**Background**
Industrial and municipal fire brigades need large amounts of water in tunnels, warehouses and fuel depots where crews can't stand. They want a tracked firefighting robot with a water cannon, driven and aimed by radio from out of sight.

**Goals**
- Throw 80 L/s from 12 bar at the inlets, at every elevation from level up.
- Aim 40 degrees to each side and from 0 to 75 degrees up, as jet or fog, and by hand if power fails.
- Drive at 1 m/s while pulling hoses with 2.5 kN, and climb a 25 degree ramp.
- Work three hours per charge, 30 minutes of them at full pull, on the brigades' 48 V supply.
- On a stop command or loss of power, hold on that ramp and shut off the cannon.
- Show the operator the way ahead and all round.

**Constraints**
- Pass a 1,000 mm door with the cannon facing ahead. At most 1,650 mm long, 1,550 mm high at any aim, and 600 kg.
- At least 100 mm under the belly.
- Two DN80 hoses, whose couplings have G3 threads.
- Electrics to IP65; 150 mm of standing water; 5 kW/m2 of radiant heat for 30 minutes with the water on.
- Must drain itself after use, for unheated garages.
- A rope must be able to drag it out with its brakes on.
- 120 robots a year, at a works cost of 30,000 euros.
- The maker is a special-vehicle builder with machining, sheet-metal, welding and electronics shops. Its suppliers cover castings, forgings, extrusions, plastics and rubber mouldings, springs, gears, heat treatment and coatings.

# The design

**What a level jet does to a light robot**

1. **Recoil decides the layout.** At 8 bar the water leaves at 40 m/s, so 80 L/s pushes back with 80 × 40 = 3.2 kN. I design for 3.6 kN, or 300 N per bar at the inlets. The cannon's tilt axis stands 888 mm above the ground. I estimate 520 kg, centred 299 mm ahead of the last road wheel. A level jet then tips the robot at 5.1 × 299 / 888 = 1.7 kN.

2. **Govern the water; don't add weight.** Standing up to 3.6 kN level, with no margin, takes 3.6 × 888 / 299 = 10.7 kN, or 1,090 kg. At 600 kg the tilt axis would have to sit below 490 mm, and the hull lid is already at 403. So a bought pressure reducing valve follows the elevation: 4 bar level, 5 at 15 degrees, 6.5 at 30, 8 at 40 and full pressure from 50 up. The tipping margin stays above 1.3 on level ground with slack hoses; on a slope an inclinometer lowers the setting. Hauling 2.5 kN at the inlets, 481 mm up, under a level jet makes 2.5 × 0.481 + 1.2 × 0.888 = 2.3 kN m against 5.1 × 0.299 = 1.5, and tips it. So two adjustable straps in the kit, rated at 500 kg each, tie the hoses to the tow eyes, 250 mm up, and come tight before the couplings do. That still leaves 2.5 × 0.25 + 1.2 × 0.888 = 1.7 kN m, so the controller keeps the valve shut until the robot has stopped and backed half a metre to slacken the hoses, and shuts it again before it drives ahead. The valve closes by spring when supply or signal fails, which also meets the stop requirement.

**Two motors between two tracks**

3. **Right-angle drives.** A motor and reducer in line need 228 + 133 = 361 mm per side. That makes the robot about 1,130 mm wide, too much for the door. I lay each motor along its wall, ahead of a 32:1 right-angle reducer. Each 6.4 N m motor gives 6.4 × 32 × 0.91 = 186 N m at a sprocket of 126 mm pitch radius, so both pull 2.95 kN. The 25 degree ramp needs 2.2 kN plus about 0.2 of rolling drag. The output shaft runs in two 6209 bearings in its own housing, so track pull stays out of the reducer.

4. **Hull.** The belly is one folded strip of 6 mm S235 between two cut sides. A 12 mm rim carries lid, hood and cannon. The track frames bolt to blind bosses, so the walls aren't drilled for them. Soft gaskets of 4.5 mm are squeezed to 3 by spacer rings, and a membrane vent lets the hull breathe.

5. **Suspension.** Rigid wheels would pass every kerb and hose to the hull and its aim. Each side has three swing arms and a front rocker, with coil-over dampers. The recoil bears on the last wheel, so its spring has 205 N/mm, the middle ones 42 and the front one 117. Pins are held at both ends, between a 10 mm and a 6 mm frame plate.

**Aiming against the recoil**

6. **A ball joint for tilt.** A looped waterway with a second swivel adds about three bends. At 12 m/s in the riser each costs roughly 0.2 bar, and the loop needs another pair of large bearings. A 124 mm ball on two trunnions needs one elbow. At 12 bar the water pushes the ball out with 1.2 × π/4 × 120² = 13.6 kN, which puts 6.8 kN / (20 × 12) = 28 MPa on each PTFE-lined bush, rated at 60.

7. **Pan bearings.** Pressure lifts the swivel with 1.2 × π/4 × 90² = 7.6 kN, and the recoil adds a moment. Two stainless 71918 angular contact bearings stand back to back, 26 mm apart.

8. **Worms that hold.** A lead angle of 4.9 degrees locks both axes without brakes, and a knob or handwheel on each worm gives hand aiming.
   - Tilt: about 13 kg at 0.3 m needs 38 N m, and the trunnions 11, plus the drag of the ball's seal. The drive gives 4.8 × 45 × 0.4 = 86.
   - Pan: on the ramp, some 26 kg at 0.2 m needs 22 N m plus seal drag. The drive gives 1.6 × 57 × 0.4 = 36.

9. **Nozzle.** A sleeve slides 30 mm past a fixed baffle, from fog to jet. A small motor with an M8 screw moves it with 440 N. A 20 mm knob on the screw's front end does it by hand: the 0.4 N m that the screw then takes are 40 N at the knob's rim. The motor's housing stops 17 mm short of the bumper, since 5 mm would leave the knob no room.

**Water where it belongs**

10. **Pipework.** Both inlets join a 127 mm header, and a 101.6 × 5 mm stainless pipe leads through the valve to the riser. Grooved couplings let the valve out. A folded bridge takes the recoil into the hull's rim. Three ball drains open when pressure falls. One under the pipe empties riser and cannon. The valve's belly reaches 22 mm below the pipe's bore, with the lid only 5 mm beneath, so its drain lies flat beside it, on a port that opens at the lowest point. The header's drain ends a pipe that falls 5 degrees astern; a plug there would have to be opened by hand.

11. **Hood.** A pressed hood would look smoother. A press tool of, say, 60,000 euros adds 500 to each robot in its first year. Flat facets of 2 mm steel, folded and welded, need none. Two deflector nozzles, fed from before the valve, wet hood and tracks even when the cannon is shut.

12. **Electrics.** The 48 V, 100 Ah battery lies low and forward. The stop circuit feeds the contactor, the drivers' enable and the valve's supply. A board beside the elbow drives the cannon, so one supply cable crosses the pan axis. Cables there are silicone in glass-fibre sleeve. A bought pan-tilt camera stands on a tower behind the cannon, and a fixed one looks ahead from the nose.

**Making 120 a year**

- Hull, frames, arms, hood: laser-cut, folded where needed, welded; powder-coated or painted.
- Pins, axles, bosses: turned steel, mostly S355; the idler axles, foremost and unsprung, are 42CrMo4. Wheels: turned 6061, anodised.
- Sprocket: laser-cut 450 HB plate between two S355 discs, with no gear cutting.
- Cannon body: sand-cast A356, since its elbow, gear room and worm seat would waste a large block. Barrel and rings: turned and milled 6061.
- Worm wheels: hobbed phosphor bronze, lapped.
- Bought: tracks, motors, reducers, dampers, battery, valve, radios, cameras.

**Assembly and service**

1. Weld and coat the hull; lower in the gear motors; bolt the shaft housings through the wall.
2. Bolt on the track frames; add sprockets, arms and wheels. Work each endless track on with its idler drawn back.
3. Fit trays and wiring, raise the battery on its belly cover, close the lid.
4. Set the pipework on the lid and bolt it through to the rim.
5. Fit the hood, then the rear deck with its tower; join the hood's plugs through the nose opening and close it with the lamp bezel.
6. Build the cannon up from its flange, picking shims for pan bearings and worms.
7. Fit the outer frames with their side plates.

For service, the battery comes down with its cover, a second cover frees the gear motors, and the rear deck opens the way to the valve. A jack screw reached from the front tensions each track.

**Check against the brief**

- 80 L/s at every elevation: **missed**. Full flow starts at 50 degrees; level gives 80 × √(4/12) = 46 L/s. This is the price of 600 kg. The buyer must say whether that will do, or whether to work out folding legs at the tail that reach 1.3 × 3.6 × 888 / 5.1 = 815 mm from the centre of gravity along any recoil. With the jet 40 degrees aside that is 815 × sin 40 = 524 mm out, beyond the tracks' 430; it would also take a grip of 0.7. The 4 bar lost on the way to the nozzle is an estimate to be tested.
- Aim: the angles are met, 45 degrees each side and 0 to 85 up. That the drives can turn the cannon at 12 bar isn't shown: they leave 36 − 22 = 14 N m for the pan's seals and 86 − 49 = 37 for the ball's. If the seals take more, stronger gear motors are needed. Jet and fog, and the sleeve's force: to be tested.
- Hand aiming: provided on both axes, and for jet and fog. The hand also turns the gear motor, so the effort is to be tested. Without power the valve stays shut, so the cannon can then be aimed but not fired. Whether water may then be turned on by hand is for the buyer to say; if so, only by a hand setting fixed at 4 bar and on level ground, since more can tip the robot onto whoever aims it.
- Speed: met, 10 × 79 mm × 93.75 rpm = 1.23 m/s against 1.
- Pull: not shown yet. 2.95 kN less about 0.25 of rolling drag leaves 2.7 against 2.5, too close for an estimated drag. If it proves higher, the reducers need a higher ratio; up to 39:1 still gives 1 m/s. It takes a grip of about 0.5 on the ground, to be tested. Turning under load draws on the motors' peak.
- Ramp: met by calculation, 2.95 kN against 2.4; grip to be tested.
- Charge: met by calculation. Half an hour at 4.7 kW and three hours at 0.23 kW take 3.0 of 4.8 kWh; the other 1.8 are for driving in between. At full pull 4.7 − 2.95 × 1.23 = 1.1 kW stays in the closed hull as heat; whether motors and drivers stand that for half an hour has to be worked out.
- Stop: met by calculation; the brakes hold 5 kN against 2.2, and the valve shuts in 2 s.
- View: provided by both cameras; to be tested.
- Width: met, 878 mm for a door of 1,000.
- Length: met, 1,475 of 1,650 mm with the nozzle at its farthest.
- Height: met, 1,390 of 1,550 mm with the barrel up and the sleeve forward.
- Mass: 520 kg, estimated; to be weighed, since the tipping margin rests on it.
- Belly: met at rest, 115 mm under the covers; just over 70 at the tail with the rear arms at their stops.
- Hoses: met, two G3 threads.
- IP65, standing water, radiant heat: to be tested.
- Draining: met by calculation on level ground, to be tested in frost. The header's bore reaches 59.5 mm below its axis and the drain pipe's mouth 58, so 1.5 mm of water stays. The pipe's far end keeps 5 mm in a bore of 16, and the valve's belly less than 1; all of it has room to freeze. What the valve's pilot keeps is for the test to show. The nozzle empties only with the barrel raised, so after use, once the pressure has fallen, the controller raises it to 85 degrees and leaves it there until it is next aimed. With the power off, the handwheel has to do it.
- Recovery: met by calculation for a straight pull. Each of two M16 eyes is rated at 700 kg in line, and dragging the braked robot takes about 4 kN. A slanting pull is to be tested.
- Cost: not costed yet; it has to be set against the 30,000 euros before release. Folded sheet, a single casting and bought drives serve it; hand-picked shims and lapped gears work against it.

**Next**

All six hold up the release of the model that follows. It has no folding legs, no hose straps and no hand setting for the water.

1. Try hose straps and valve interlock under full pull.
2. Get both answers from the buyer.
3. Test the drains, the valve's pilot and the raising of the barrel in frost.
4. Try the effort of moving the sleeve by hand.
5. Measure the drag of tracks and seals, and the heat in the hull at full pull.
6. Cost the robot.

design.py (build123d, millimetres) builds the pieces and their assembly, and ends with product, the parts list, where each made piece names the folder of its shop programs. Its other words: bodies: what moves as one, the first standing still; joins: how the copies of a body hold; joints: a tree, each at 0 in the pose drawn; stops: copies that meet at the end of a range; loops: pins that close a linkage; couples: gears, screws, belts and cables; rolls: how it runs on the floor; springs: their two ends; order: each copy with the way it comes from, and how far; show: about six seconds of the product at work; along: threaded on before the wire is fixed; bends: pressed aside as the other moves; yearly: how many are made in a year; spec: the ratings, loads, sizes and flows of such a product; drives: what moves each axis; tools: tool points with their payload; harnesses: wires and cables with their ends, holds and runs, cut to length. Part 1 of 6:

FILE: design.py
"""Tracked firefighting robot with a ball-jointed water monitor. It drives toward -y; +x is its left."""
from collections import namedtuple
from contextlib import contextmanager
from math import acos, atan, atan2, cos, degrees, dist, hypot, pi, radians, sin, sqrt, tan

from build123d import *


def polar(r, angle, centre=(0, 0)):
    return (centre[0] + r * cos(radians(angle)), centre[1] + r * sin(radians(angle)))


def bolt_circle(d, count, start=0):
    return [polar(d / 2, start + 360 * k / count) for k in range(count)]


def four(x, y):
    return [(x, y), (-x, y), (-x, -y), (x, -y)]


def oblong(x0, x1, y0, y1, r=0):
    return [(x0, y0, r), (x1, y0, r), (x1, y1, r), (x0, y1, r)]


def both_sides(half):
    return [*half, *((-p[0], *p[1:]) for p in reversed(half))]


def shifted(a, b):
    return (a[0] + b[0], a[1] + b[1])


# ---------------------------------------------------------------- sizes

SIDES = (1, -1)  # left, right
UP, DOWN, AHEAD, ASTERN, LEFT, RIGHT = (0, 0, 1), (0, 0, -1), (0, -1, 0), (0, 1, 0), (1, 0, 0), (-1, 0, 0)
ON_BASE = (Align.CENTER, Align.CENTER, Align.MIN)
EDGE = 0.5  # lead-in on turned edges
FACE_GROOVE, PRESS = (4, 2.3), 0.04  # width and depth for a 3 mm O-ring; interference of bushes, keys and spring pins

# ISO metric coarse threads: pitch, tap drill, clearance hole; socket heads; hexagons
PITCH = {3: 0.5, 4: 0.7, 5: 0.8, 6: 1, 8: 1.25, 10: 1.5, 12: 1.75, 16: 2}
TAP_DRILL = {3: 2.5, 4: 3.3, 5: 4.2, 6: 5, 8: 6.8, 10: 8.5, 12: 10.2, 16: 14}
CLEAR = {3: 3.4, 4: 4.5, 5: 5.5, 6: 6.6, 8: 9, 10: 11, 12: 13.5}
CAP_HEAD = {3: (5.5, 2.5), 4: (7, 3), 5: (8.5, 4), 6: (10, 5), 8: (13, 6), 10: (16, 8)}  # head, key
BUTTON_HEAD = {3: (5.7, 1.65, 2), 4: (7.6, 2.2, 2.5), 6: (10.5, 3.3, 4), 8: (14, 4.4, 5)}  # head, height, key
HEXAGON = {4: (7, 2.8, 3.2), 6: (10, 4, 5.2), 8: (13, 5.3, 6.8), 10: (16, 6.4, 8.4), 12: (18, 7.5, 10.8), 16: (24, 10, 14.8)}  # flats, head, nut

# Hull
HULL_X, HULL_T, HULL_BEND = 243, 6, 8  # half width
HULL_FRONT, HULL_REAR, BELLY_Z, HULL_TOP = -628, 545, 118, 385
HULL_LINE = [(HULL_FRONT, HULL_TOP), (HULL_FRONT, 230), (-562, BELLY_Z), (HULL_REAR - 50, BELLY_Z), (HULL_REAR, BELLY_Z + 50), (HULL_REAR, HULL_TOP)]
WALL_X, FLOOR_Z = HULL_X - HULL_T, BELLY_Z + HULL_T
RIM_X, RIM_FRONT, RIM_REAR, RIM_T, RIM_W = 253, -633, 552, 12, 39
RIM_PAD, RIM_PAD_L = 0.9, 30  # the hood bears on the rim only at its screws, where its sheet can spring
GASKET_T, GASKET_GAP, LID_T, LID_SPACER_D, HATCH_SPACER_D = 4.5, 3, 3, 16, 8  # closed-cell silicone sponge, squeezed by a third
HATCH_Y, HATCH, HATCH_LAP, HATCH_SCREWS = -458, (95, 103), 25, four(108, 62) + four(54, 116)  # behind the bezel, over board, main fuse and battery poles; half sizes
RIM_TOP = HULL_TOP + RIM_T
LID_TOP = RIM_TOP + GASKET_GAP + LID_T
LID_SCREW_X, LID_SCREW_PITCH = 229, 104
LID_SCREWS = [(s * LID_SCREW_X, -550 + LID_SCREW_PITCH * k) for s in SIDES for k in range(11)] + [(s * x, y) for s in SIDES for x in (57, 170) for y in (-611, 529)]
HOOD_SCREW_Z, FLANK_SCREWS, TAIL_SCREW_X = HULL_TOP + RIM_T / 2, (-420, -40, 120), 205
BOSS_D, BOSS_H = 45, 21  # blind mounting bosses
SIDE_BOSSES = [(320, 280), (85, 225), (-125, 320), (-345, 250), (-535, 228)]
TOW_AT, TOW_BOSS_H = (195, 250), 32  # x, z on the rear wall
BULKHEAD_Y, BULKHEAD_T, GROMMET_D, GROMMET_Z = 76, 3, 25, 338
GROMMET_X = (-182, -138, -40, 55, 96, 138, 182)
LEDGE_TOP, LEDGE_X = 290, 194
TRAY_MOUNTS, POWER_MOUNTS = ([(s * LEDGE_X, y) for s in SIDES for y in ends] for ends in ((-565, -310), (-255, 28)))
# Service openings in the belly: half width, front, rear, then the screws along each side and each end
BELLY_DOORS = {"Battery": (182, -492, 25, 5, 2), "Motor": (120, 112, 425, 4, 1)}
DOOR_LAP, DOOR_SCREW_LAP, DOOR_SPACER_D, SILL_LAP, SILL_T = 28, 17, 12, 40, 12
DOOR_TOP = FLOOR_Z - GASKET_GAP
ISOLATOR_AT, CHARGE_AT = (-100, 348), (100, 348)  # x, z on the rear wall

# Track drive
SPROCKET_AT, SPROCKET_TEETH = (455, 252), 10
HOUSING_SPIGOT, HOUSING_FLANGE, HOUSING_BOLTS = 105, 166, bolt_circle(132, 4, 45)
B6209, DRIVE_SEAL, DRIVE_KEY = (45, 85, 19), (45, 62, 8), (12, 8, 50)
REDUCER_FLOOR, SPIGOT_ROOM = 231, 0.5  # spigot and bearing stop short of the reducer's recess, so the bolts clamp a hull plate that is rolled 0.4 thin
DRIVE_BEARINGS, DRIVE_KEYS, SEAL_X = (REDUCER_FLOOR + SPIGOT_ROOM, 274), (190, 349), 296  # along x
DRIVE_SEAT, HUB_X, HUB_END, HUB_D, HUB_FLANGE, HUB_FLANGE_T = 40, 315, 385, 70, 156, 10
SPROCKET_T, DISC_T, TOOTH_TIP, SPROCKET_BOLTS = 20, 10, 10, bolt_circle(130, 5)
REDUCER, REDUCER_DEEP, REDUCER_NECK, MOTOR_X, DRIVE_RATIO = 130, 133, 137, 170, 32
MOTOR_BOLTS, MOTOR_BOX, PORT_X = bolt_circle(145, 4, 45), 118, 22  # 130 mm motor frame; its terminal box and sockets

# Tracks and running gear; places are (y, z)
TRACK_X, TRACK_W, TRACK_PITCH, CARCASS, TREAD_H = 355, 150, 79, 16, 16
GUIDE_H, GUIDE_FOOT, GUIDE_TIP = 22, (18, 34), (14, 16)  # the horns of the track's steel cores, across and along
TREAD_FOOT = [(4, -24), (TRACK_W / 2, -24), (TRACK_W / 2, 16), (28, 16), (22, 34), (4, 34)]  # an L-shaped block, across and along
TREAD_TOP = [(9, -15), (60, -15), (60, 7), (23.6, 7), (17, 26.8), (9, 26.8)]
SPROCKET_R = round(SPROCKET_TEETH * TRACK_PITCH / (2 * pi) - CARCASS / 2, 1)
WHEEL_D, WHEEL_W, WHEEL_GROOVE, IDLER_D, IDLER_W = 110, 106, 24, 200, 90
WHEEL_IN, WHEEL_OUT = TRACK_X - WHEEL_W / 2, TRACK_X + WHEEL_W / 2
CAP_D, CAP_T, CAP_SCREWS = 74, 8, bolt_circle(61, 4, 45)
B6205, WHEEL_BEARINGS, AXLE_THREAD, AXLE_NUT_H = (25, 52, 15), (306, 373), (20, 1.5), 12
PIVOT_Z, PIVOT_PITCH = 170, 210
PIVOTS = [(186 - PIVOT_PITCH * k, PIVOT_Z) for k in range(4)]
WHEEL_DROP = TREAD_H + CARCASS + WHEEL_D / 2 - PIVOT_Z
ARM_CRANK, ROCKER_CRANK = (56, 25), (56, -6)  # square to their dampers near mid travel
DAMPER_X, DAMPER_L, REAR_DAMPER_L, DAMPER_IN, EYE_W, SEAT, COLLAR_T = 325, 144, 190, 23, 16, 19, 5
# From the pivot: wheels, the damper's two eyes, the plate's corners; then its range, and its fixed stops as (angle, edge, way along it)
Arm = namedtuple("Arm", "piece wheels crank anchor line limits stops")
SWING_ARM = Arm("Swing arm", [(85, WHEEL_DROP)], ARM_CRANK, polar(DAMPER_L, 125, ARM_CRANK),
                [(-66, 22, 28), (80, 54, 18), (70, -30, 25), (120, -83, 22), (86, -118, 22)], (-5, 20), [(20, 2, 0.36)])
REAR_ARM = SWING_ARM._replace(anchor=polar(REAR_DAMPER_L, 130, ARM_CRANK))  # its longer damper makes room for the spring that bears the recoil
ROCKER = Arm("Rocker", [(50, WHEEL_DROP), (-73, -26)], ROCKER_CRANK, polar(DAMPER_L, 95, ROCKER_CRANK),
             [(-102, -12, 20), (-20, 30, 28), (78, 30, 24), (78, -108, 24), (34, -108, 24), (-14, -46, 30), (-92, -52, 20)], (-5, 20), [(-5, 0, 0.4), (20, 2, 0.6)])
IDLER_AT, ROLLERS = (-578, 315), [(-170, 423), (235, 358)]
FRAME_X, FRAME_T, OUTER_X, OUTER_T, ARM_X, ARM_T = HULL_X + BOSS_H, 10, 386, 6, 284, 12
FRAME_FACE = FRAME_X + FRAME_T
FRAME_STAYS = [(-330, 305), (75, 300)]
PIN_D, PIN_HEAD, PIN_SPIGOT, STAY_THREAD = 25, (40, 8), 16, 12  # the spigots of pins and stays locate the outer frame
POST_D, POST_SPIGOT, ANCHOR_D, AXLE_SPIGOT, ARM_HUB_D, BUSH = 28, 24, (32, 26), 28, 40, (30, 20, 35, 2.5)  # bush: outside, length, flange, its thickness
NIPPLE_X, NIPPLE_R, NIPPLE_TIP, NIPPLE_TURN = 358, 42, 404, 83
HUB_PLAY = (0.8, 0.2)  # to the inner frame, whose plate may be rolled over size, and to the outer
HUB_ENDS = (FRAME_FACE + BUSH[3] + HUB_PLAY[0], OUTER_X - BUSH[3] - HUB_PLAY[1])
SPRING_D = 56
COILS = {"Rear spring": (11, 8, 159.5), "Coil spring": (7, 5, 117), "Front spring": (9, 5.5, 113)}  # wire, coils, free length: 205, 42 and 117 N/mm
STATION_SPRINGS = dict(zip(PIVOTS, ("Rear spring", "Coil spring", "Coil spring", "Front spring")))
SPRING_L, REAR_SPRING_L = DAMPER_L - 2 * SEAT, REAR_DAMPER_L - 2 * SEAT
SLIDE_BOLTS, SLIDE_END, SLIDE_HALF, SLIDE_SLEEVE, SLIDE_WASHER = [(10, 38), (10, -38), (92, 38)], 136, 57, (10.5, 15, 12.7), (10.5, 30, 2.5)  # from the idler; the sleeves clear a plate that is rolled 0.5 over size
FRAME_NOSE, JACK_X, JACK_Y, JACK_L, JACK_WASHER = -622, 262, 24, 130, (10.5, 23, 2.5)  # the lug's y is from the idler
SLIDE_AHEAD, SLIDE_BACK = 24, 31  # they take up 38 mm of track, and give the 48 that fitting it needs
SKIRT_X, SKIRT_T, SKIRT_LIP, SKIRT_RELIEF = 436, 3, 15, 2
SKIRT_LINE = [(499, 350), (-104, 459), (-553, 393), (-607, 352), (-620, 310), (-604, 271), (-532, 234), (537, 234), (555, 262)]
SKIRT_POSTS = [(285, 268), (130, 268), (-20, 262), (-170, 318), (-270, 262), (-420, 290)]

# Electrics in the hull
BATTERY_AT, BATTERY, BATTERY_FEET, RAIL_W, RAIL_T = (0, -330), (350, 440, 156), (160, 130), 30, 20
BATTERY_POLES, PILLAR_H, CHARGE_PORT = [(-25, -198), (30, -198)], 25, (96, BATTERY[1] / 2 + 12, 70)  # plus and minus stand up through the tray, under the hatch
MOUNT_H, TRAY_T, FOOT_T, ISOLATOR_DEEP, ISOLATOR_POLES = 20, 6, 4, 52, (14, -14)
TRAY_TOP = LEDGE_TOP + MOUNT_H + TRAY_T
POWER_FACE = GROMMET_Z + 22  # the power tray's underside, from which its units hang
DRIVER, DRIVER_FEET, DRIVER_POLES = (100, 170, 36), four(42, 91), [(0, 27), (0, -45)]
FUSE_BAR_T, FUSE_POLE = 3, (-40, 0, 15)
CONTACTOR, CONTACTOR_FEET, CONTACTOR_POLES = (56, 70, 36), [(-20, 42), (20, -42)], [(0, 18), (-13, -18), (13, -18)]
BUS, BUS_FEET, BUS_POLES = (80, 24, 20), [(30, 19), (30, -19)], [(0, 0), (-28, 0), (28, 0)]
CONVERTER, CONVERTER_FEET = (74, 60, 32), [(43, 0), (-43, 0)]
TRAY_UNITS = [("Motor driver", (150, -95), DRIVER_FEET), ("Motor driver", (-150, -95), DRIVER_FEET),
              ("Contactor", (55, -50), CONTACTOR_FEET), ("Bus bar", (0, -140), BUS_FEET), ("Converter", (0, -245), CONVERTER_FEET)]
UNIT_POLES = {"Motor driver": (DRIVER, DRIVER_POLES), "Contactor": (CONTACTOR, CONTACTOR_POLES), "Bus bar": (BUS, BUS_POLES)}
POLE_H, POLE_L, RING_T, TRAY_TIES, POWER_TIES = 6, 16, 1.5, [(96, -305), (-96, -305), (178, -430), (-178, -430)], [(58, -245), (-72, -190)]
BOARD_T, STANDOFF_H, BOARD_AT, MAIN_BOARD, BOARD_HOLES = 1.6, 25, (0, -430), (130, 100), four(60, 45)
HEADER_PEGS = [(-60.3, -23.8), (-60.3, -16.1), (-60.3, 21.5), (-8, 43.3), (60.3, -29.9), (60.3, -13.2)]  # holes for the pegs of the Micro-Fit and Mini-Fit headers
LID_SOCKETS, SOCKET_H = {"nose": (-140, -450), "monitor": (-140, -370), "rear": (140, -450), "valve": (140, -370)}, 14
HULL_VENT_AT = (-140, 220)  # in the lid, sheltered by the rear deck: the sealed hull breathes through its membrane

# Pipework
MONITOR_Y, FLANGE_Z, FLANGE_D, FLANGE_T, FLANGE_BOLTS = -186, 592, 196, 22, bolt_circle(178, 8, 22.5)
PIPE_D, PIPE_WALL, PIPE_BEND = 101.6, 5, 89  # EN 10253 short-radius elbow
PIPE_BORE, PIPE_Z = PIPE_D - 2 * PIPE_WALL, FLANGE_Z - FLANGE_T - PIPE_BEND
HEADER_AT, HEADER_D, HEADER_WALL, HEADER_L = (438, PIPE_Z), 127, 4, 300
INLET_X, INLET_ROOT, INLET_END, OUTLET_ROOT = 82, 37, 190, 28  # from the header's middle
DRAIN_D, DRAIN_WALL, DRAIN_Z, DRAIN_ROOT, DRAIN_L = 21.3, 2.6, -50, 10, 112
DRAIN_WAY = (0, *polar(1, -5))  # it falls astern, to a drain whose bore lies below the header's
FEED_L, VALVE_L, VALVE_STROKE, TAP_X, TRANSMITTER_L, LID_TIES = 204, 220, 29, 74, 42, [(125, -60)]
FEED_DRAIN, DRAIN_VALVE_L = 140, 8  # along the feed pipe; the length of its drain valve's thread and of its hexagon
PIPE_GROOVE, PIPE_GAP = (97.4, 15.9, 8.7), 1.5  # AWWA C606 cut groove for 101.6 pipe: diameter, gasket seat, width
COUPLING_BOLT_X, COUPLING_EAR, COUPLING_KEY = 78, 12, PIPE_GROOVE[1] + PIPE_GAP / 2
SPRAY_D, SPRAY_WALL, SPRAY_BEND, SPRAY_Y, SPRAY_RISE = 12, 1.5, 24, 120, 41
SPRAYS = {"Front spray pipe": (-135, MONITOR_Y - SPRAY_Y, 576), "Rear spray pipe": (-115, MONITOR_Y + SPRAY_Y, 592)}  # x at the header; y and z of the top
BRACKET_T, BRACKET_BEND, BRIDGE_L, BRIDGE_FOOT_L, BRANCH_GAP = 6, 9, 2 * SPRAY_Y, 380, 0.4
BRIDGE_LINE = both_sides([(250, BRIDGE_FOOT_L, LID_TOP), (200, BRIDGE_FOOT_L, LID_TOP), (104, BRIDGE_L, FLANGE_Z - FLANGE_T - BRACKET_T)])  # x, length, z
BRIDGE_SCREWS = [p for p in LID_SCREWS if abs(p[1] - MONITOR_Y) < BRIDGE_FOOT_L / 2]
HEADER_SCREWS = [(x, HEADER_AT[0] + y) for x, y in four(LID_SCREW_X, LID_SCREW_PITCH / 2)]

# Hood: the corners of its facets, on the inside of the left half
HOOD_T, HOOD_X, HOOD_FOOT, NOSE_Y, TAIL_Y = 2, 254, 382, -635, 553
KNEE, NOSE_SIDE, NOSE_TOP, TAIL_SIDE = (HOOD_X, 220, 555), (HOOD_X, NOSE_Y, 485), (122, NOSE_Y, 510), (HOOD_X, TAIL_Y, 522)
DECK_LINE, CHEEK_SLOPE = [(NOSE_Y, NOSE_TOP[2]), (-542, 549), (-230, 590), (20, 601), (TAIL_Y, 559)], 0.9
DECK_FRAME_T, DECK_FRAME_W, DECK_SEAM = 4, 22, 0.5  # behind the crown the deck lifts off with the tower
LAMP_Z, LAMP_X, LAMP_D, PORT_AT, PORT_D, BEZEL_T = 446, 141, 68, 37, 49, 3
BEZEL_LINE = both_sides([(151, 384, 3), (216, 415, 3), (216, 469, 3), (122, 509, 3)])
VENTS = [(s * x, LAMP_Z + 3, length, 4, 90) for s in SIDES for x, length in ((74, 22), (84, 38), (94, 22))]
LAMP_EARS, PORT_EARS, NOSE_UNIT_L = 43, 33, 46
TOWER_FOOT, TOWER_HEAD, TOWER_REAR, TOWER_TOP, TOWER_BEND, TOWER_CAP_T = (70, 64), (56, 126), 241, 912, 16, 8  # half width and front y
CAMERA_Y, CAMERA_D, CAMERA_BASE_H, CAMERA_BALL_Z, CAMERA_BALL_W, CAMERA_PAN, CAMERA_TILT = 184, 112, 28, 110, 70, -12, 17
ANTENNA_AT, ANTENNA_Z, ANTENNA_L, ANTENNA_BOSS_D, BEACON_AT = (151, 530), 567, 596, 24, (-188, 275)
STOP_AT, RADIO_AT, RADIO, RADIO_FEET = (-195, 440), (386, 461), (70, 110, 30), [(42, 35), (-42, -35)]
DECK_GLAND, TIE_MOUNT_H, P_CLIP_REACH, P_CLIP_T, CLIP_BORES = (-62, -304), 4, 11, 1.6, {"P clip": 6, "Supply clip": 8}
DECK_TIE = (-4, 122)  # under the rear deck, it holds the camera's lead off the window's edge
FLANK_TIES = {1: [(-320, 480), (-170, 480), (150, 500), (-440, 445), (-130, 445), (180, 445)], -1: [(130, 510)]}
# Potted splitters: size, feet, and the root and direction of each cable's outlet
Splitter = namedtuple("Splitter", "size feet outlets")
SPLITTERS = {"Nose splitter": Splitter((18, 52, 22), [(0, 34), (0, -34)], {name: ((0, 20 - 10 * k, 22), UP) for k, name in enumerate(("trunk", "right lamp", "left lamp", "heat", "camera"))}),
             "Rear splitter": Splitter((46, 36, 18), [(31, 0), (-31, 0)], {"trunk": ((8, -18, 10), AHEAD), "video": ((-8, -18, 10), AHEAD), "radio": ((18, 18, 10), ASTERN),
                                                                          "stop": ((8, 18, 10), ASTERN), "beacon": ((-2, 18, 10), ASTERN), "camera": ((-15, 18, 10), ASTERN)}),
             "Valve splitter": Splitter((26, 36, 18), [(21, 0), (-21, 0)], {"trunk": ((0, -18, 10), AHEAD), "pressure": ((-6, 18, 10), ASTERN), "valve": ((6, 18, 10), ASTERN)})}
OUTLET_L, REAR_SPLITTER_AT, VALVE_SPLITTER_AT, VIDEO_INPUT = 8, (55, -20), (122, -254), 22
NOSE_DOOR = both_sides([(180, 405, 4), (192, 412, 4), (192, 469, 4), (120, 499, 4)])  # the bezel is the service door
BEZEL_SCREWS = [(s * 204, z) for s in SIDES for z in (424, 460)]

# Monitor: x toward the jet, z up from the pedestal's foot
PAN, PAN_RANGE, TILT, TILT_RANGE, PATTERN_STROKE = 37, (-45, 45), 26.5, (0, 85), 30
PAN_STOP, PAN_LUG, PAN_SWITCH, STOP_PIN = 47, (10, 93, 109, 123), (0, 84, 107), (10, 28)  # lug: half width, reach, underside, top
STOP_PIN_SEAT = STOP_PIN[0] - 0.03  # an undersize dowel reamer
TILT_PIN, TILT_SLOT = (32, 132), (10.6, 5)  # radius and angle on the tilt wheel; width and depth in its case
PEDESTAL_D, PEDESTAL_FOOT, PEDESTAL_H, LIP_D, LIP_T = 162, 14, 90, 184, 12
B71918, B71918_BALL, PAN_BEARINGS, SEAL_CORD = (90, 125, 18), 11.1, (24, 68), 3.5
SWIVEL_SHIM, CAP_SHIM, PAN_SHIM_T = (90.2, 110), (115, 124.8), 1  # picked from 0.8 to 1.6 at assembly, to fill the room under circlip and cap within 0.05
SEAL_LAND, SEAL_LAND_Z, GEAR_SEAL_Z = 84, 191, 111  # the seal is smaller than the seat, and passes its screw holes untouched
SWIVEL_BORE, SWIVEL_SEAT, SEAT_Z, LOCK_Z, LOCK_ANGLES = 72, 86, 172, 184, (20, 110, 200, 290)
BODY_D, BODY_FOOT, BODY_ROOM, ELBOW_Z, ELBOW_D, ELBOW_WALL = 134, 104, 121, 202, 128, 8
BALL_AT, BALL_R, RING_ANGLE, RING_D, RING_HALF, RING_FLAT = (92, 0, 296), 62, 25, 160, 30, 74.5
RING_SCREWS, GAUGE_ANGLE = bolt_circle(143, 4, 45), 35
MODULE, WORM_D, PAN_TEETH, TILT_TEETH, GEAR_W, BACKLASH = 2, 23.5, 57, 45, 16, 0.2
LEAD_ANGLE = degrees(atan(MODULE / sqrt(WORM_D ** 2 - MODULE ** 2)))  # 4.9 degrees: it locks itself
WORM_LEAD, WORM_HALF = pi * MODULE / cos(radians(LEAD_ANGLE)), 15
PAN_CENTRES, TILT_CENTRES = (teeth * WORM_LEAD / (2 * pi) + WORM_D / 2 for teeth in (PAN_TEETH, TILT_TEETH))
WORM_Z, WORM_TUBE_R, WORM_TUBE_END, MOTOR_FACE, WORM_END, KNOB_PIN = 156, 22, -39, 62, -72, -65  # along the worm, from its middle
B7001, WORM_BEARINGS, WORM_WAY, WORM_RELIEF, WORM_GLAND = (12, 28, 8), (-33, 39.5), 11, 22, (14, -37)
B7001_BALL = 4.8
WORM_SHIM = (20, 27.9, 0.5)  # DIN 988, picked from 0.25 to 0.9 at assembly for 0.02 to 0.07 of end play
GEAR_MOTOR_D, GEAR_MOTOR_L, GEAR_MOTOR_FLANGE, GEAR_MOTOR_SCREWS = 58, {"pan": 136, "tilt": 112}, (80, 60, 8), four(33, 14)
CASE_T, CASE_FLOOR, COVER_T = 42, 7, 3  # tilt gear case
CASE_LINE = [(-97, MOTOR_FACE, 4), (-97, 40, 4), (-78, 24, 12), (-78, -56, 8), (56, -56, 46), (56, MOTOR_FACE, 46)]
CASE_SCREWS, CASE_LID_SCREWS = [(x, s * 18) for x in (-5, 20) for s in SIDES], [(-36, -47), (38.5, -38.5), (39, 42), (-82, 44)]
SENSOR_D, SENSOR_H, SENSOR_EARS = 30, 9, [(0, 21), (0, -21)]
CASE_DOWELS, DOWEL_D, DOWEL_L, DOWEL_DEEP = (-21.5, 21.5), 8, 12, (6.7, 5.5)  # blind in ring and case, they take the worm's thrust
DOWEL_SLOT = (10, DOWEL_D + 0.04)  # in the case, the second dowel lies in a slot that points at the first
COVER_GASKET_T, COVER_GAP = 1, 0.8
JUNCTION_AT, JUNCTION_ANGLE, JUNCTION, JUNCTION_SCREWS = (-56, 72, 210), 35, (124, 68, 36), (22, 46)
SOCKET_ROW, MONITOR_BOARD, BOARD_SOCKET_H = 14, (108, 52), 16
HEAT_PAD, HEAT_PAD_X, HEAT_GAP, CHIP_PITCH = (30, 14, 2), -4, 1.7, 16  # under the pan and tilt bridges, squeezed between board and box

# Barrel and nozzle: z from the ball's centre toward the jet, x down
BARREL_D, BARREL_BORE, NOZZLE_Z, NOZZLE_THREAD = (78, 75), 63, 187, (72, 1.5)  # the tube tapers from ball to nozzle
BARREL_CLIPS = (128, 153)
SLEEVE_Z, SLEEVE_BORE, WEB_Z, MOUTH_Z, BUMPER_Z, BUMPER_D, TIP_Z = 330, 100, 385, 450, 403, 168, 466
ACTUATOR_Z, ACTUATOR_X, ACTUATOR_Y, SCREW_Y = (266, 386), 26, (-104, -67, -48), -84  # y: outer face, underside, foot
SWITCH_BOX, SWITCH_BOX_Y = (-98, -26, 280, 386), -96  # x0, x1, z0, z1; its open face
NUT_Z, NUT_D, PATTERN_MOTOR = 342, 14, (28, 62)
SLEEVE_KNOB, SLEEVE_KNOB_Z = (6, 20, 12), 60  # bore, outside, width; its place along the sleeve's screw, between housing and bumper

# The nets on each plug, from pin 1 on; the boards are laid out from the same lists
DRIVER_PINS, COIL_PINS, MONITOR_PINS = ["CANH", "CANL", "GND", "RUN"], ["RUN", "COIL"], ["+24V_MON", "GND", "MON_CANH", "MON_CANL"]
NOSE_LOADS = {"right lamp": ["+24V_LAMPS", "LAMPS"], "left lamp": ["+24V_LAMPS", "LAMPS"], "camera": ["+12V_NOSE", "GND"], "heat": ["+12V_NOSE", "GND", "HEAT"]}
REAR_LOADS = {"video": ["+12V_VIDEO", "GND"], "radio": ["+12V_RADIO", "GND", "TX_P", "TX_N", "RX_P", "RX_N"], "camera": ["+24V_AUX", "GND", "RS485A", "RS485B"],
              "beacon": ["+24V_LAMPS", "BEACON"], "stop": ["+24V_STOP", "RUN"]}
VALVE_LOADS = {"valve": ["+24V_VALVE", "GND", "VALVE_SET"], "pressure": ["+24V_VALVE", "GND", "PRESSURE"]}
NOZZLE_LOADS = {"motor": ["JET_M1", "JET_M2"], "jet": ["+24V_SENS", "GND", "JET_END"], "fog": ["+24V_SENS", "GND", "FOG_END"]}
# On the monitor's junction box each cable has a socket of its own, and no plug fits another's
Socket = namedtuple("Socket", "kind m at nets")
BOX_SOCKETS = {"Supply socket": Socket("M12 power 4", 12, (-36, SOCKET_ROW), MONITOR_PINS),
               "Pan socket": Socket("M12 8", 12, (-12, SOCKET_ROW), ["PAN_M1", "PAN_M2", "+3V3", "GND", "PAN_A", "PAN_B"]),
               "Tilt socket": Socket("M12 5", 12, (12, SOCKET_ROW), ["TILT_M1", "TILT_M2"]),
               "Nozzle socket": Socket("M12 12", 12, (36, SOCKET_ROW), sum(NOZZLE_LOADS.values(), [])),
               "Switch socket": Socket("M8 3", 8, (-24, -2), ["+24V_SENS", "GND", "PAN_END"]),
               "Sensor socket": Socket("M8 4", 8, (45, -14), ["+3V3", "TILT_ANGLE", "GND"])}


# ---------------------------------------------------------------- features that many pieces share

Drilled = namedtuple("Drilled", "at along d depth tap tap_depth pitch sink ream", defaults=(0, 0, 0, 0, False))  # depth: of the full diameter
Turned = namedtuple("Turned", "outer inner grooves inner_grooves", defaults=((), (), ()))  # profiles (d, z); grooves (d, z0, z1)


def tapped(at, along, m, depth, pitch=0):
    return Drilled(tuple(at), tuple(along), m - pitch if pitch else TAP_DRILL[m], depth + 3 * (pitch or PITCH[m]), m, depth, pitch)


def countersunk(at, along, m, depth):
    return Drilled(tuple(at), tuple(along), CLEAR[m], depth, sink=round(2.24 * m, 2))


def steps(z, *lands, bore=False, edge=EDGE):
    """A turned profile from z up: each land is (d, to) or, as a cone, (d0, d1, to). Corners that stand out get a lead-in."""
    lands = [land if len(land) == 3 else (land[0], *land) for land in lands]
    out, points = -1 if bore else 1, []
    for k, (d0, d1, to) in enumerate(lands):
        before = out * (d0 - lands[k - 1][1]) if k else 9
        after = out * (d1 - lands[k + 1][0]) if k + 1 < len(lands) else 9
        room = d0 == d1 and to - z > 3 * edge > 0
        points += [(d0 - out * 2 * edge if before > 2 * edge + 1.7 else lands[k - 1][1], z), (d0, z + edge)] if room and before > 0 else [(d0, z)]
        points += [(d1, to - edge), (d1 - out * 2 * edge if after > 2 * edge + 1.7 else lands[k + 1][0], to)] if room and after > 0 else [(d1, to)]
        z = to
    return [p for k, p in enumerate(points) if not k or p != points[k - 1]]


def bores(z, *lands, edge=EDGE):
    return steps(z, *lands, bore=True, edge=edge)


def outline(corners):
    """A face through corners (x, y) or (x, y, radius)."""
    with BuildSketch() as face:
        Polygon(*[c[:2] for c in corners], align=None)
        for c in corners:
            if len(c) > 2 and c[2]:
                fillet(face.vertices().sort_by_distance((c[0], c[1], 0))[0], c[2])
    return face.sketch


def blank(rim, holes=(), windows=(), slots=(), on=Plane.XY):
    """A flat outline (corners, or a diameter) less holes (x, y, d), windows and slots (x, y, length, width, angle)."""
    with BuildSketch(on) as face:
        add(outline(rim)) if isinstance(rim, list) else Circle(rim / 2)
        for x, y, d in holes:
            with Locations((x, y)):
                Circle(d / 2, mode=Mode.SUBTRACT)
        for window in windows:
            add(outline(window), mode=Mode.SUBTRACT)
        for x, y, length, width, angle in slots:
            with Locations((x, y)):
                SlotOverall(length, width, rotation=angle, mode=Mode.SUBTRACT)
    return face.sketch


def sized(places, d):
    return [(x, y, d) for x, y in places]


def hexagon(flats, z):
    with BuildSketch(Plane.XY.offset(z)) as face:
        RegularPolygon(flats / 2, 6, major_radius=False)
    return face.sketch


def half_section(turned):
    """The face that a turned piece is revolved from."""
    outer, inner = turned.outer, list(turned.inner) or [(0, turned.outer[0][1]), (0, turned.outer[-1][1])]
    points = [(d / 2, z) for d, z in (*outer, *reversed(inner))]
    with BuildSketch(Plane.XZ) as face:
        Polygon(*[p for k, p in enumerate(points) if p != points[k - 1]], align=None)
        for d, z0, z1 in turned.grooves:
            add(outline(oblong(d / 2, max(outer)[0], z0, z1)), mode=Mode.SUBTRACT)
        for d, z0, z1 in turned.inner_grooves:
            add(outline(oblong(0, d / 2, z0, z1)), mode=Mode.SUBTRACT)
    return face.sketch


def block(x0, x1, y0, y1, z0, z1, r=0, mode=Mode.ADD):
    extrude(blank(oblong(x0, x1, y0, y1, r), on=Plane.XY.offset(z0)), z1 - z0, mode=mode)


def rod(at, along, d, length, mode=Mode.ADD):
    with Locations(Plane(at, z_dir=along)):
        Cylinder(d / 2, length, align=ON_BASE, mode=mode)


def drill(holes):
    """Drilled holes with their points; threads are plain at the major diameter."""
    for h in holes:
        mouth = [(h.sink, 0), (h.d, (h.sink - h.d) / 2)] if h.sink else [(h.tap, 0), (h.tap, h.tap_depth), (h.d, h.tap_depth)] if h.tap else [(h.d, 0)]
        point = [(h.d, h.depth), (0, h.depth + h.d / 2 / tan(radians(59)))]
        axis = Plane(h.at, z_dir=h.along)
        revolve(axis * half_section(Turned(mouth + point)), Axis(h.at, h.along), mode=Mode.SUBTRACT)


def normal_of(corners):
    return sum((a.cross(b) for a, b in zip(corners, corners[1:] + corners[:1])), Vector()).normalized()


def set_back(corners, origin, inward, distance):
    """A facet less the strip along one edge that a bend takes up."""
    kept = []
    for a, b in zip(corners, corners[1:] + corners[:1]):
        da, db = ((p - origin).dot(inward) - distance for p in (a, b))
        kept += [a] * (da >= 0) + [a + (b - a) * (da / (da - db or 1))] * (da * db < 0)
    return kept


def fold(facets, thickness, radius, metal):
    """Sheet metal through flat facets, bent where two share an edge. The metal lies on the side of the first facet that `metal` points to."""
    facets = [[Vector(p) for p in facet] for facet in facets]
    sides = lambda facet: list(zip(facet, facet[1:] + facet[:1]))
    if normal_of(facets[0]).dot(Vector(metal)) < 0:
        facets[0].reverse()
    creases = []
    for j in range(1, len(facets)):
        i, a, b = next((i, a, b) for i in range(j) for a, b in sides(facets[i]) if a in facets[j] and b in facets[j])
        if (a, b) in sides(facets[j]):
            facets[j].reverse()
        creases.append((i, j, a, (b - a).normalized()))
    normals, bends = [normal_of(facet) for facet in facets], []
    for i, j, a, along in creases:
        inward = {i: normals[i].cross(along), j: along.cross(normals[j])}
        angle, outward = normals[i].get_angle(normals[j]), inward[j].dot(normals[i]) < 0
        back = (radius if outward else radius + thickness) * tan(radians(angle / 2))
        for k in (i, j):
            facets[k] = set_back(facets[k], a, inward[k], back)
        bends.append((i, a, along, inward, back, angle, outward))
    solids = [Solid.extrude(Face(Wire.make_polygon(facet)), normal * thickness) for facet, normal in zip(facets, normals)]
    for i, a, along, inward, back, angle, outward in bends:
        spans = [[(p - a).dot(along) for p in facets[k] if abs((p - a).dot(inward[k]) - back) < 1e-6] for k in inward]
        p, q = (a + inward[i] * back + along * s for s in (max(map(min, spans)), min(map(max, spans))))
        root = Face(Wire.make_polygon([p, q, q + normals[i] * thickness, p + normals[i] * thickness]))
        axis = Axis(p - normals[i] * radius, along) if outward else Axis(p + normals[i] * (radius + thickness), -along)
        solids.append(Solid.revolve(root, angle, axis))
    add(solids[0].fuse(*solids[1:], tol=1e-4))


# ---------------------------------------------------------------- standard parts

def make_cap_screw(m, length):
    """ISO 4762."""
    head, key = CAP_HEAD[m]
    with BuildPart() as screw:
        revolve(half_section(Turned([(0.8 * m, -length), (m, 0.1 * m - length), (m, 0), (head, 0), (head, 0.9 * m), (head - 0.2 * m, m)])), Axis.Z)
        extrude(hexagon(key, m), -0.55 * m, mode=Mode.SUBTRACT)
    return screw.part


def make_button_screw(m, length):
    """ISO 7380."""
    head, high, key = BUTTON_HEAD[m]
    with BuildPart() as screw:
        revolve(half_section(Turned([(0.8 * m, -length), (m, 0.1 * m - length), (m, 0), (head, 0), (head, 0.2 * high), (0.82 * head, 0.7 * high), (0.5 * head, high)])), Axis.Z)
        extrude(hexagon(key, high), -0.6 * high, mode=Mode.SUBTRACT)
    return screw.part


def make_flat_screw(m, length):
    """ISO 10642."""
    with BuildPart() as screw:
        revolve(half_section(Turned([(0.8 * m, -length), (m, 0.1 * m - length), (m, -0.62 * m), (2.24 * m, 0)])), Axis.Z)
        extrude(hexagon(BUTTON_HEAD[m][2], 0), -0.4 * m, mode=Mode.SUBTRACT)
    return screw.part


def make_set_screw(m, length):
    """ISO 4026."""
    with BuildPart() as screw:
        revolve(half_section(Turned([(0.85 * m, -length), (m, 0.075 * m - length), (m, 0)])), Axis.Z)
        extrude(hexagon(m / 2, 0), -0.5 * m, mode=Mode.SUBTRACT)
    return screw.part


def make_bolt(m, length):
    """ISO 4017."""
    with BuildPart() as bolt:
        extrude(hexagon(HEXAGON[m][0], 0), HEXAGON[m][1])
        revolve(half_section(Turned([(m - 1.2, -length), (m, 0.6 - length), (m, 0)])), Axis.Z)
    return bolt.part


def make_nut(m, locking=True):
    """ISO 10511, or ISO 4032 without the nylon ring."""
    flats, _, high = HEXAGON[m]
    with BuildPart() as nut:
        extrude(hexagon(flats, 0), high)
        if locking:
            rod((0, 0, high), UP, 0.9 * flats, max(0.3 * m, 1.8))
        Hole(m / 2)
    return nut.part


def make_panel_nut(m, flats, high):
    with BuildPart() as nut:
        extrude(hexagon(flats, 0), high)
        Hole(m / 2)
    return nut.part


def make_ring(bore, outside, width):
    with BuildPart() as ring:
        extrude(blank(outside, [(0, 0, bore)]), width)
    return ring.part


def make_inner_ring(bore, outside, width):
    return make_ring(bore, bore + 0.32 * (outside - bore), width)


def make_outer_ring(bore, outside, width):
    return make_ring(bore + 0.32 * (outside - bore) + 0.6, outside, width)


def make_ring_with_balls(bore, outside, width, ball):
    with BuildPart() as ring:
        add(make_inner_ring(bore, outside, width))
        with Locations((0, 0, width / 2)):
            Torus((bore + outside) / 4, ball / 2)
    return ring.part


def make_ring_with_raceway(bore, outside, width, ball):
    with BuildPart() as ring:
        add(make_outer_ring(bore, outside, width))
        with Locations((0, 0, width / 2)):
            Torus((bore + outside) / 4, ball / 2 + 0.05, mode=Mode.SUBTRACT)
    return ring.part


def make_angular_outer_ring(bore, outside, width, ball):
    """Its back, with the high shoulder that takes the thrust, lies on z = 0; its front is relieved. A seal stands behind each face."""
    shoulder, relief = ((bore + outside) / 2 + share * ball for share in (0.6, 0.95))
    recess, seal = 0.5, 1.5
    with BuildPart() as ring:
        add(make_ring_with_raceway(bore, outside, width, ball))
        for d, face, inward in ((shoulder, 0, Vector(UP)), (relief, width, Vector(DOWN))):
            rod((0, 0, face), inward, d, recess, Mode.SUBTRACT)
            rod((0, 0, width / 2), -inward, d, width / 2 - recess - seal, Mode.SUBTRACT)
    return ring.part


def make_o_ring(bore, cord):
    with BuildPart() as ring:
        Torus((bore + cord) / 2, cord / 2)
    return ring.part


def make_key(width, high, length):
    """DIN 6885 A, lying along y on the keyway's floor."""
    with BuildPart() as key:
        with BuildSketch():
            SlotOverall(length, width, rotation=90)
        extrude(amount=high)
    return key.part


def make_pin(d, length):
    with BuildPart() as pin:
        revolve(half_section(Turned(steps(0, (d, length)))), Axis.Z)
    return pin.part


def make_weld_stud(m, length):
    """For capacitor discharge welding."""
    with BuildPart() as stud:
        revolve(half_section(Turned(steps(-0.03, (m + 1, 1), (m, length), edge=0))), Axis.Z)
    return stud.part


def make_gland(m, cable, thread=8):
    with BuildPart() as gland:
        revolve(half_section(Turned(steps(-thread, (m, 5), (m + 2, m), (m + 2, cable + 3, m + 4), edge=0))), Axis.Z)
        extrude(hexagon(m + 3, 0), 3)
        Hole(cable / 2)
    return gland.part


# ---------------------------------------------------------------- hull

def across(line, x0, x1):
    """The facets of a strip that follows a line (y, z) from x0 to x1."""
    return [[(x0, *a), (x1, *a), (x1, *b), (x0, *b)] for a, b in zip(line, line[1:])]


def door_outline(door, lap):
    half, front, rear = BELLY_DOORS[door][:3]
    return oblong(-half - lap, half + lap, front - lap, rear + lap, 12)


def door_screws(door):
    (_, front, _), _, (half, rear, _), _ = door_outline(door, DOOR_SCREW_LAP)
    sides, ends = BELLY_DOORS[door][3:]
    return [*((s * half, front + round((rear - front) * k / (sides - 1))) for s in SIDES for k in range(sides)),
            *((round(half * (2 * k / (ends + 1) - 1)), y) for y in (front, rear) for k in range(1, ends + 1))]


def make_hull_belly():
    with BuildPart() as belly:
        fold(across(HULL_LINE, -WALL_X, WALL_X), HULL_T, HULL_BEND, ASTERN)
        for (x, z), d in ((ISOLATOR_AT, 22.5), (CHARGE_AT, 30.5)):
            rod((x, HULL_REAR, z), AHEAD, d, HULL_T, Mode.SUBTRACT)
        for door in BELLY_DOORS:
            extrude(blank(door_outline(door, DOOR_LAP + 1), on=Plane.XY.offset(BELLY_Z)), HULL_T, mode=Mode.SUBTRACT)
    return belly.part


SILL_HOLES = [Drilled((*p, 0), UP, TAP_DRILL[6], 9, 6, 7) for door in BELLY_DOORS for p in door_screws(door)]  # blind, since the belly wades
DOOR_HOLES = {door: [countersunk((*p, 0), UP, 6, HULL_T + 1) for p in door_screws(door)] for door in BELLY_DOORS}


def make_belly_sill():
    """Welded on the floor round both openings: it stiffens them, and the covers seal against it."""
    battery, motor = (door_outline(door, SILL_LAP) for door in BELLY_DOORS)
    with BuildPart() as sill:
        extrude(blank(both_sides([*battery[1:3], (motor[2][0], battery[2][1], 6), motor[2]]), windows=[door_outline(door, 0) for door in BELLY_DOORS]), SILL_T)
        drill(SILL_HOLES)
    return sill.part


def door_cover(door):
    with BuildPart() as cover:
        extrude(blank(door_outline(door, DOOR_LAP)), HULL_T)
        drill(DOOR_HOLES[door])
    return cover.part


def door_gasket(door):
    with BuildPart() as gasket:
        extrude(blank(door_outline(door, DOOR_LAP), sized(door_screws(door), DOOR_SPACER_D + 0.5), [door_outline(door, 0)]), GASKET_T)
    return gasket.part


def make_battery_cover():
    """With the robot on stands, a jack lowers it with the battery; drivers, contactor and converter then hang in the open above."""
    return door_cover("Battery")


def make_motor_cover():
    """A gear motor comes out here, tail first."""
    return door_cover("Motor")


def make_battery_cover_gasket():
    return door_gasket("Battery")


def make_motor_cover_gasket():
    return door_gasket("Motor")


def make_hull_side():
    y, z = SPROCKET_AT
    rim = [(*p, 0 if p[1] == HULL_TOP else HULL_BEND + HULL_T) for p in HULL_LINE]
    with BuildPart() as side:
        extrude(blank(rim, [(y, z, HOUSING_SPIGOT + 0.4), *((y + a, z + b, CLEAR[10]) for a, b in HOUSING_BOLTS)]), HULL_T)
    return side.part


def rim_outline(inset, r):
    return oblong(inset - RIM_X, RIM_X - inset, RIM_FRONT + inset, RIM_REAR - inset, r)


LID_HOLES = [tapped((x, y, RIM_T), DOWN, 8, RIM_T + 3) for x, y in LID_SCREWS]
HOOD_HOLES = [*(tapped((s * (RIM_X + RIM_PAD), y, RIM_T / 2), (-s, 0, 0), 6, 12) for s in SIDES for y in FLANK_SCREWS),
              *(tapped((s * TAIL_SCREW_X, RIM_REAR + RIM_PAD, RIM_T / 2), AHEAD, 6, 12) for s in SIDES)]


def make_hull_rim():
    with BuildPart() as rim:
        extrude(blank(rim_outline(0, 6), windows=[rim_outline(RIM_W, 12)]), RIM_T)
        with Locations(*[Plane(h.at, x_dir=UP, z_dir=h.along) for h in HOOD_HOLES]):
            Box(RIM_T, RIM_PAD_L, 2 * RIM_PAD, align=ON_BASE)
        drill(LID_HOLES + HOOD_HOLES)
    return rim.part


def make_bulkhead():
    sill = BELLY_DOORS["Motor"][0] + SILL_LAP + 6
    rim = both_sides([(sill, FLOOR_Z + SILL_T), (sill, FLOOR_Z), (WALL_X - 12, FLOOR_Z), (WALL_X, FLOOR_Z + 12), (WALL_X, HULL_TOP - 12)])
    with BuildPart() as bulkhead:
        extrude(blank(rim, [(x, GROMMET_Z, GROMMET_D) for x in GROMMET_X]), BULKHEAD_T)
    return bulkhead.part


HULL_BOSS, BOSS_HOLE = Turned(steps(0, (BOSS_D, BOSS_H))), tapped((0, 0, BOSS_H), DOWN, 12, BOSS_H + 4)


def make_hull_boss():
    with BuildPart() as boss:
        revolve(half_section(HULL_BOSS), Axis.Z)
        drill([BOSS_HOLE])
    return boss.part


TOW_BOSS, TOW_HOLE = Turned(steps(0, (BOSS_D, TOW_BOSS_H))), tapped((0, 0, TOW_BOSS_H), DOWN, 16, TOW_BOSS_H + 4)


def make_tow_boss():
    with BuildPart() as boss:
        revolve(half_section(TOW_BOSS), Axis.Z)
        drill([TOW_HOLE])
    return boss.part


LEDGE_HOLE = tapped((0, 0, HULL_T), DOWN, 6, HULL_T + 3)


def make_tray_ledge():
    reach = WALL_X - LEDGE_X
    with BuildPart() as ledge:
        extrude(blank([(-16, -16, 8), (reach, -20), (reach, 20), (-16, 16, 8)]), HULL_T)
        drill([LEDGE_HOLE])
    return ledge.part

def make_lid_gasket():
    with BuildPart() as gasket:
        extrude(blank(rim_outline(3, 10), sized(LID_SCREWS, LID_SPACER_D + 1), [rim_outline(RIM_W, 12)]), GASKET_T)
    return gasket.part


def hatch_outline(lap, y=0):
    return [(a, y + b, 12) for a, b in four(HATCH[0] + lap, HATCH[1] + lap)]


def make_hull_lid():
    with BuildPart() as lid:
        extrude(blank(rim_outline(3, 10), sized(LID_SCREWS, CLEAR[8]) + sized([*LID_SOCKETS.values(), HULL_VENT_AT], 16.3), [hatch_outline(0, HATCH_Y)]), LID_T)
    return lid.part


COAMING_HOLES = [tapped((*p, HULL_T), DOWN, 4, HULL_T + 2) for p in HATCH_SCREWS]


def make_hatch_coaming():
    """Welded on the lid, which closes its tapped holes."""
    with BuildPart() as coaming:
        extrude(blank(hatch_outline(HATCH_LAP), windows=[hatch_outline(2)]), HULL_T)
        drill(COAMING_HOLES)
    return coaming.part


def make_hatch():
    with BuildPart() as hatch:
        extrude(blank(hatch_outline(HATCH_LAP), sized(HATCH_SCREWS, CLEAR[4])), LID_T)
    return hatch.part


def make_hatch_gasket():
    with BuildPart() as gasket:
        extrude(blank(hatch_outline(HATCH_LAP), sized(HATCH_SCREWS, HATCH_SPACER_D + 1), [hatch_outline(2)]), GASKET_T)
    return gasket.part


def make_hull_vent():
    """Air passes its membrane both ways, and water doesn't."""
    with BuildPart() as vent:
        revolve(half_section(Turned(steps(-10, (16, 0), (19, 12)))), Axis.Z)
        extrude(hexagon(20, 0), 5)
        rod((0, 0, -10), UP, 10, 17, Mode.SUBTRACT)
    return vent.part


def make_tow_eye():
    """DIN 580 M16."""
    with BuildPart() as eye:
        revolve(half_section(Turned(steps(-27, (16, 0), (35, 28, 12), edge=0))), Axis.Z)
        with Locations((0, 0, 32)):
            Torus(24.5, 7, rotation=(90, 0, 0))
    return eye.part


# ---------------------------------------------------------------- track drive; z is the distance from the robot's middle

HOUSING_FACE = HULL_X + 12
SHAFT_HOUSING = Turned(steps(DRIVE_BEARINGS[0], (HOUSING_SPIGOT - 0.05, HULL_X), (HOUSING_FLANGE, HOUSING_FACE), (104, 296), (104, 86, 305)),
                       bores(DRIVE_BEARINGS[0], (B6209[1] - 0.03, DRIVE_BEARINGS[1] + B6209[2]), (74, SEAL_X - 1), (DRIVE_SEAL[1], 305)))
HOUSING_HOLES = [Drilled((x, y, HULL_X), UP, CLEAR[10], 13) for x, y in HOUSING_BOLTS]
HOUSING_GROOVE, BONDED_SEAL = 153, (10.7, 18, 1.5)  # the O-ring lies outside the bolts, whose heads have bonded seals


def make_shaft_housing():
    with BuildPart() as housing:
        revolve(half_section(SHAFT_HOUSING), Axis.Z)
        width, depth = FACE_GROOVE
        extrude(blank(HOUSING_GROOVE + width, [(0, 0, HOUSING_GROOVE - width)], on=Plane.XY.offset(HULL_X)), depth, mode=Mode.SUBTRACT)
        drill(HOUSING_HOLES)
    return housing.part


SHAFT_SEAT, KEYWAY_W = B6209[0] + 0.01, DRIVE_KEY[0] - PRESS  # k6, P9
DRIVE_SHAFT = Turned(steps(150, (DRIVE_SEAT - 0.05, DRIVE_BEARINGS[0]), (SHAFT_SEAT, DRIVE_BEARINGS[0] + B6209[2]), (53, DRIVE_BEARINGS[1]), (SHAFT_SEAT, HUB_X), (DRIVE_SEAT - 0.05, HUB_END - 2)))
SHAFT_END_HOLE, KEY_FLOOR = tapped((0, 0, HUB_END - 2), DOWN, 12, 22), DRIVE_SEAT / 2 - 5  # DIN 6885 keyways


def make_drive_shaft():
    with BuildPart() as shaft:
        revolve(half_section(DRIVE_SHAFT), Axis.Z)
        drill([SHAFT_END_HOLE])
        with BuildSketch(Plane.YZ.offset(KEY_FLOOR)):
            with Locations(*[(0, z) for z in DRIVE_KEYS]):
                SlotOverall(DRIVE_KEY[2], KEYWAY_W, rotation=90)
        extrude(amount=DRIVE_KEY[1], mode=Mode.SUBTRACT)
    return shaft.part


SPROCKET_HUB = Turned(steps(HUB_X, (HUB_D, HUB_END - HUB_FLANGE_T), (HUB_FLANGE, HUB_END)), bores(HUB_X, (DRIVE_SEAT, HUB_END)))
HUB_HOLES, HUB_KEYWAY = [Drilled((x, y, HUB_END), DOWN, CLEAR[8], HUB_FLANGE_T + 1) for x, y in SPROCKET_BOLTS], DRIVE_SEAT / 2 + 3.3


def make_sprocket_hub():
    with BuildPart() as hub:
        revolve(half_section(SPROCKET_HUB), Axis.Z)
        drill(HUB_HOLES)
        block(0, HUB_KEYWAY, -DRIVE_KEY[0] / 2, DRIVE_KEY[0] / 2, HUB_X, HUB_END, mode=Mode.SUBTRACT)
    return hub.part


SPROCKET_HOLES = [Drilled((x, y, SPROCKET_T), DOWN, CLEAR[8], SPROCKET_T + 1) for x, y in SPROCKET_BOLTS]


def make_sprocket():
    """Its round-tipped teeth stand between the horns of the track's cores, which swing into the gaps with 0.5 to spare."""
    root = SPROCKET_R - GUIDE_H - 2
    with BuildPart() as sprocket:
        with BuildSketch() as teeth:
            add(blank(2 * SPROCKET_R - 2, [(0, 0, HUB_D + 0.3)]))
            with PolarLocations(0, SPROCKET_TEETH):
                add(outline([(root, -12.5, 3), (SPROCKET_R + 4, -21), (SPROCKET_R + 4, 21), (root, 12.5, 3)]), mode=Mode.SUBTRACT)
            fillet([v for v in teeth.vertices() if hypot(v.X, v.Y) > SPROCKET_R - 2], TOOTH_TIP)
        extrude(amount=SPROCKET_T)
        drill(SPROCKET_HOLES)
    return sprocket.part


def make_sprocket_disc():
    """One on each side of the teeth: they carry the track and guide its horns."""
    with BuildPart() as disc:
        extrude(blank(2 * SPROCKET_R, [(0, 0, HUB_D + 0.3), *sized(SPROCKET_BOLTS, 10), *sized(bolt_circle(196, SPROCKET_TEETH), 24)]), DISC_T)
    return disc.part


def make_end_washer():
    with BuildPart() as washer:
        extrude(blank(56, [(0, 0, CLEAR[12])]), HULL_T)
    return washer.part


def make_shaft_seal():
    bore, outside, width = DRIVE_SEAL
    with BuildPart() as seal:
        revolve(half_section(Turned(steps(0, (outside + 0.2, width)), [(bore + 3, 0), (bore - 0.8, 2), (bore + 3, 5), (bore, 7), (bore, width)])), Axis.Z)
    return seal.part


REDUCER_HOLES = [tapped((x, y, WALL_X), DOWN, 10, 20) for x, y in HOUSING_BOLTS]
REDUCER_INPUT = Plane((-REDUCER_NECK, 0, MOTOR_X), x_dir=(0, 1, 0), z_dir=(1, 0, 0))
MOTOR_HOLES = [tapped((-REDUCER_NECK, y, MOTOR_X + z), LEFT, 8, 12) for y, z in MOTOR_BOLTS]


def make_reducer_case():
    half = REDUCER / 2
    with BuildPart() as case:
        block(-half, half, -half, half, WALL_X - REDUCER_DEEP, WALL_X, 12)
        extrude(blank(oblong(-half, half, -half, half, 12), on=REDUCER_INPUT), 12)
        extrude(blank(115, on=REDUCER_INPUT), REDUCER_NECK - half)
        rod((0, 0, WALL_X), DOWN, HOUSING_SPIGOT, WALL_X - REDUCER_FLOOR, Mode.SUBTRACT)
        rod((0, 0, WALL_X), DOWN, 70.2, REDUCER_DEEP - 8, Mode.SUBTRACT)
        extrude(blank(40.2, on=REDUCER_INPUT), REDUCER_NECK, mode=Mode.SUBTRACT)
        extrude(blank(60.2, on=REDUCER_INPUT.offset(29.9)), 30.2, mode=Mode.SUBTRACT)
        extrude(blank(110, on=REDUCER_INPUT), 5, mode=Mode.SUBTRACT)
        drill(REDUCER_HOLES + MOTOR_HOLES)
    return case.part


def make_reducer_output():
    z0, z1 = WALL_X - REDUCER_DEEP + 8.1, REDUCER_FLOOR
    with BuildPart() as output:
        revolve(half_section(Turned(steps(z0, (70, z1)), bores(z0, (DRIVE_SEAT, z1)))), Axis.Z)
        block(0, HUB_KEYWAY, -DRIVE_KEY[0] / 2, DRIVE_KEY[0] / 2, z0, z1, mode=Mode.SUBTRACT)
    return output.part
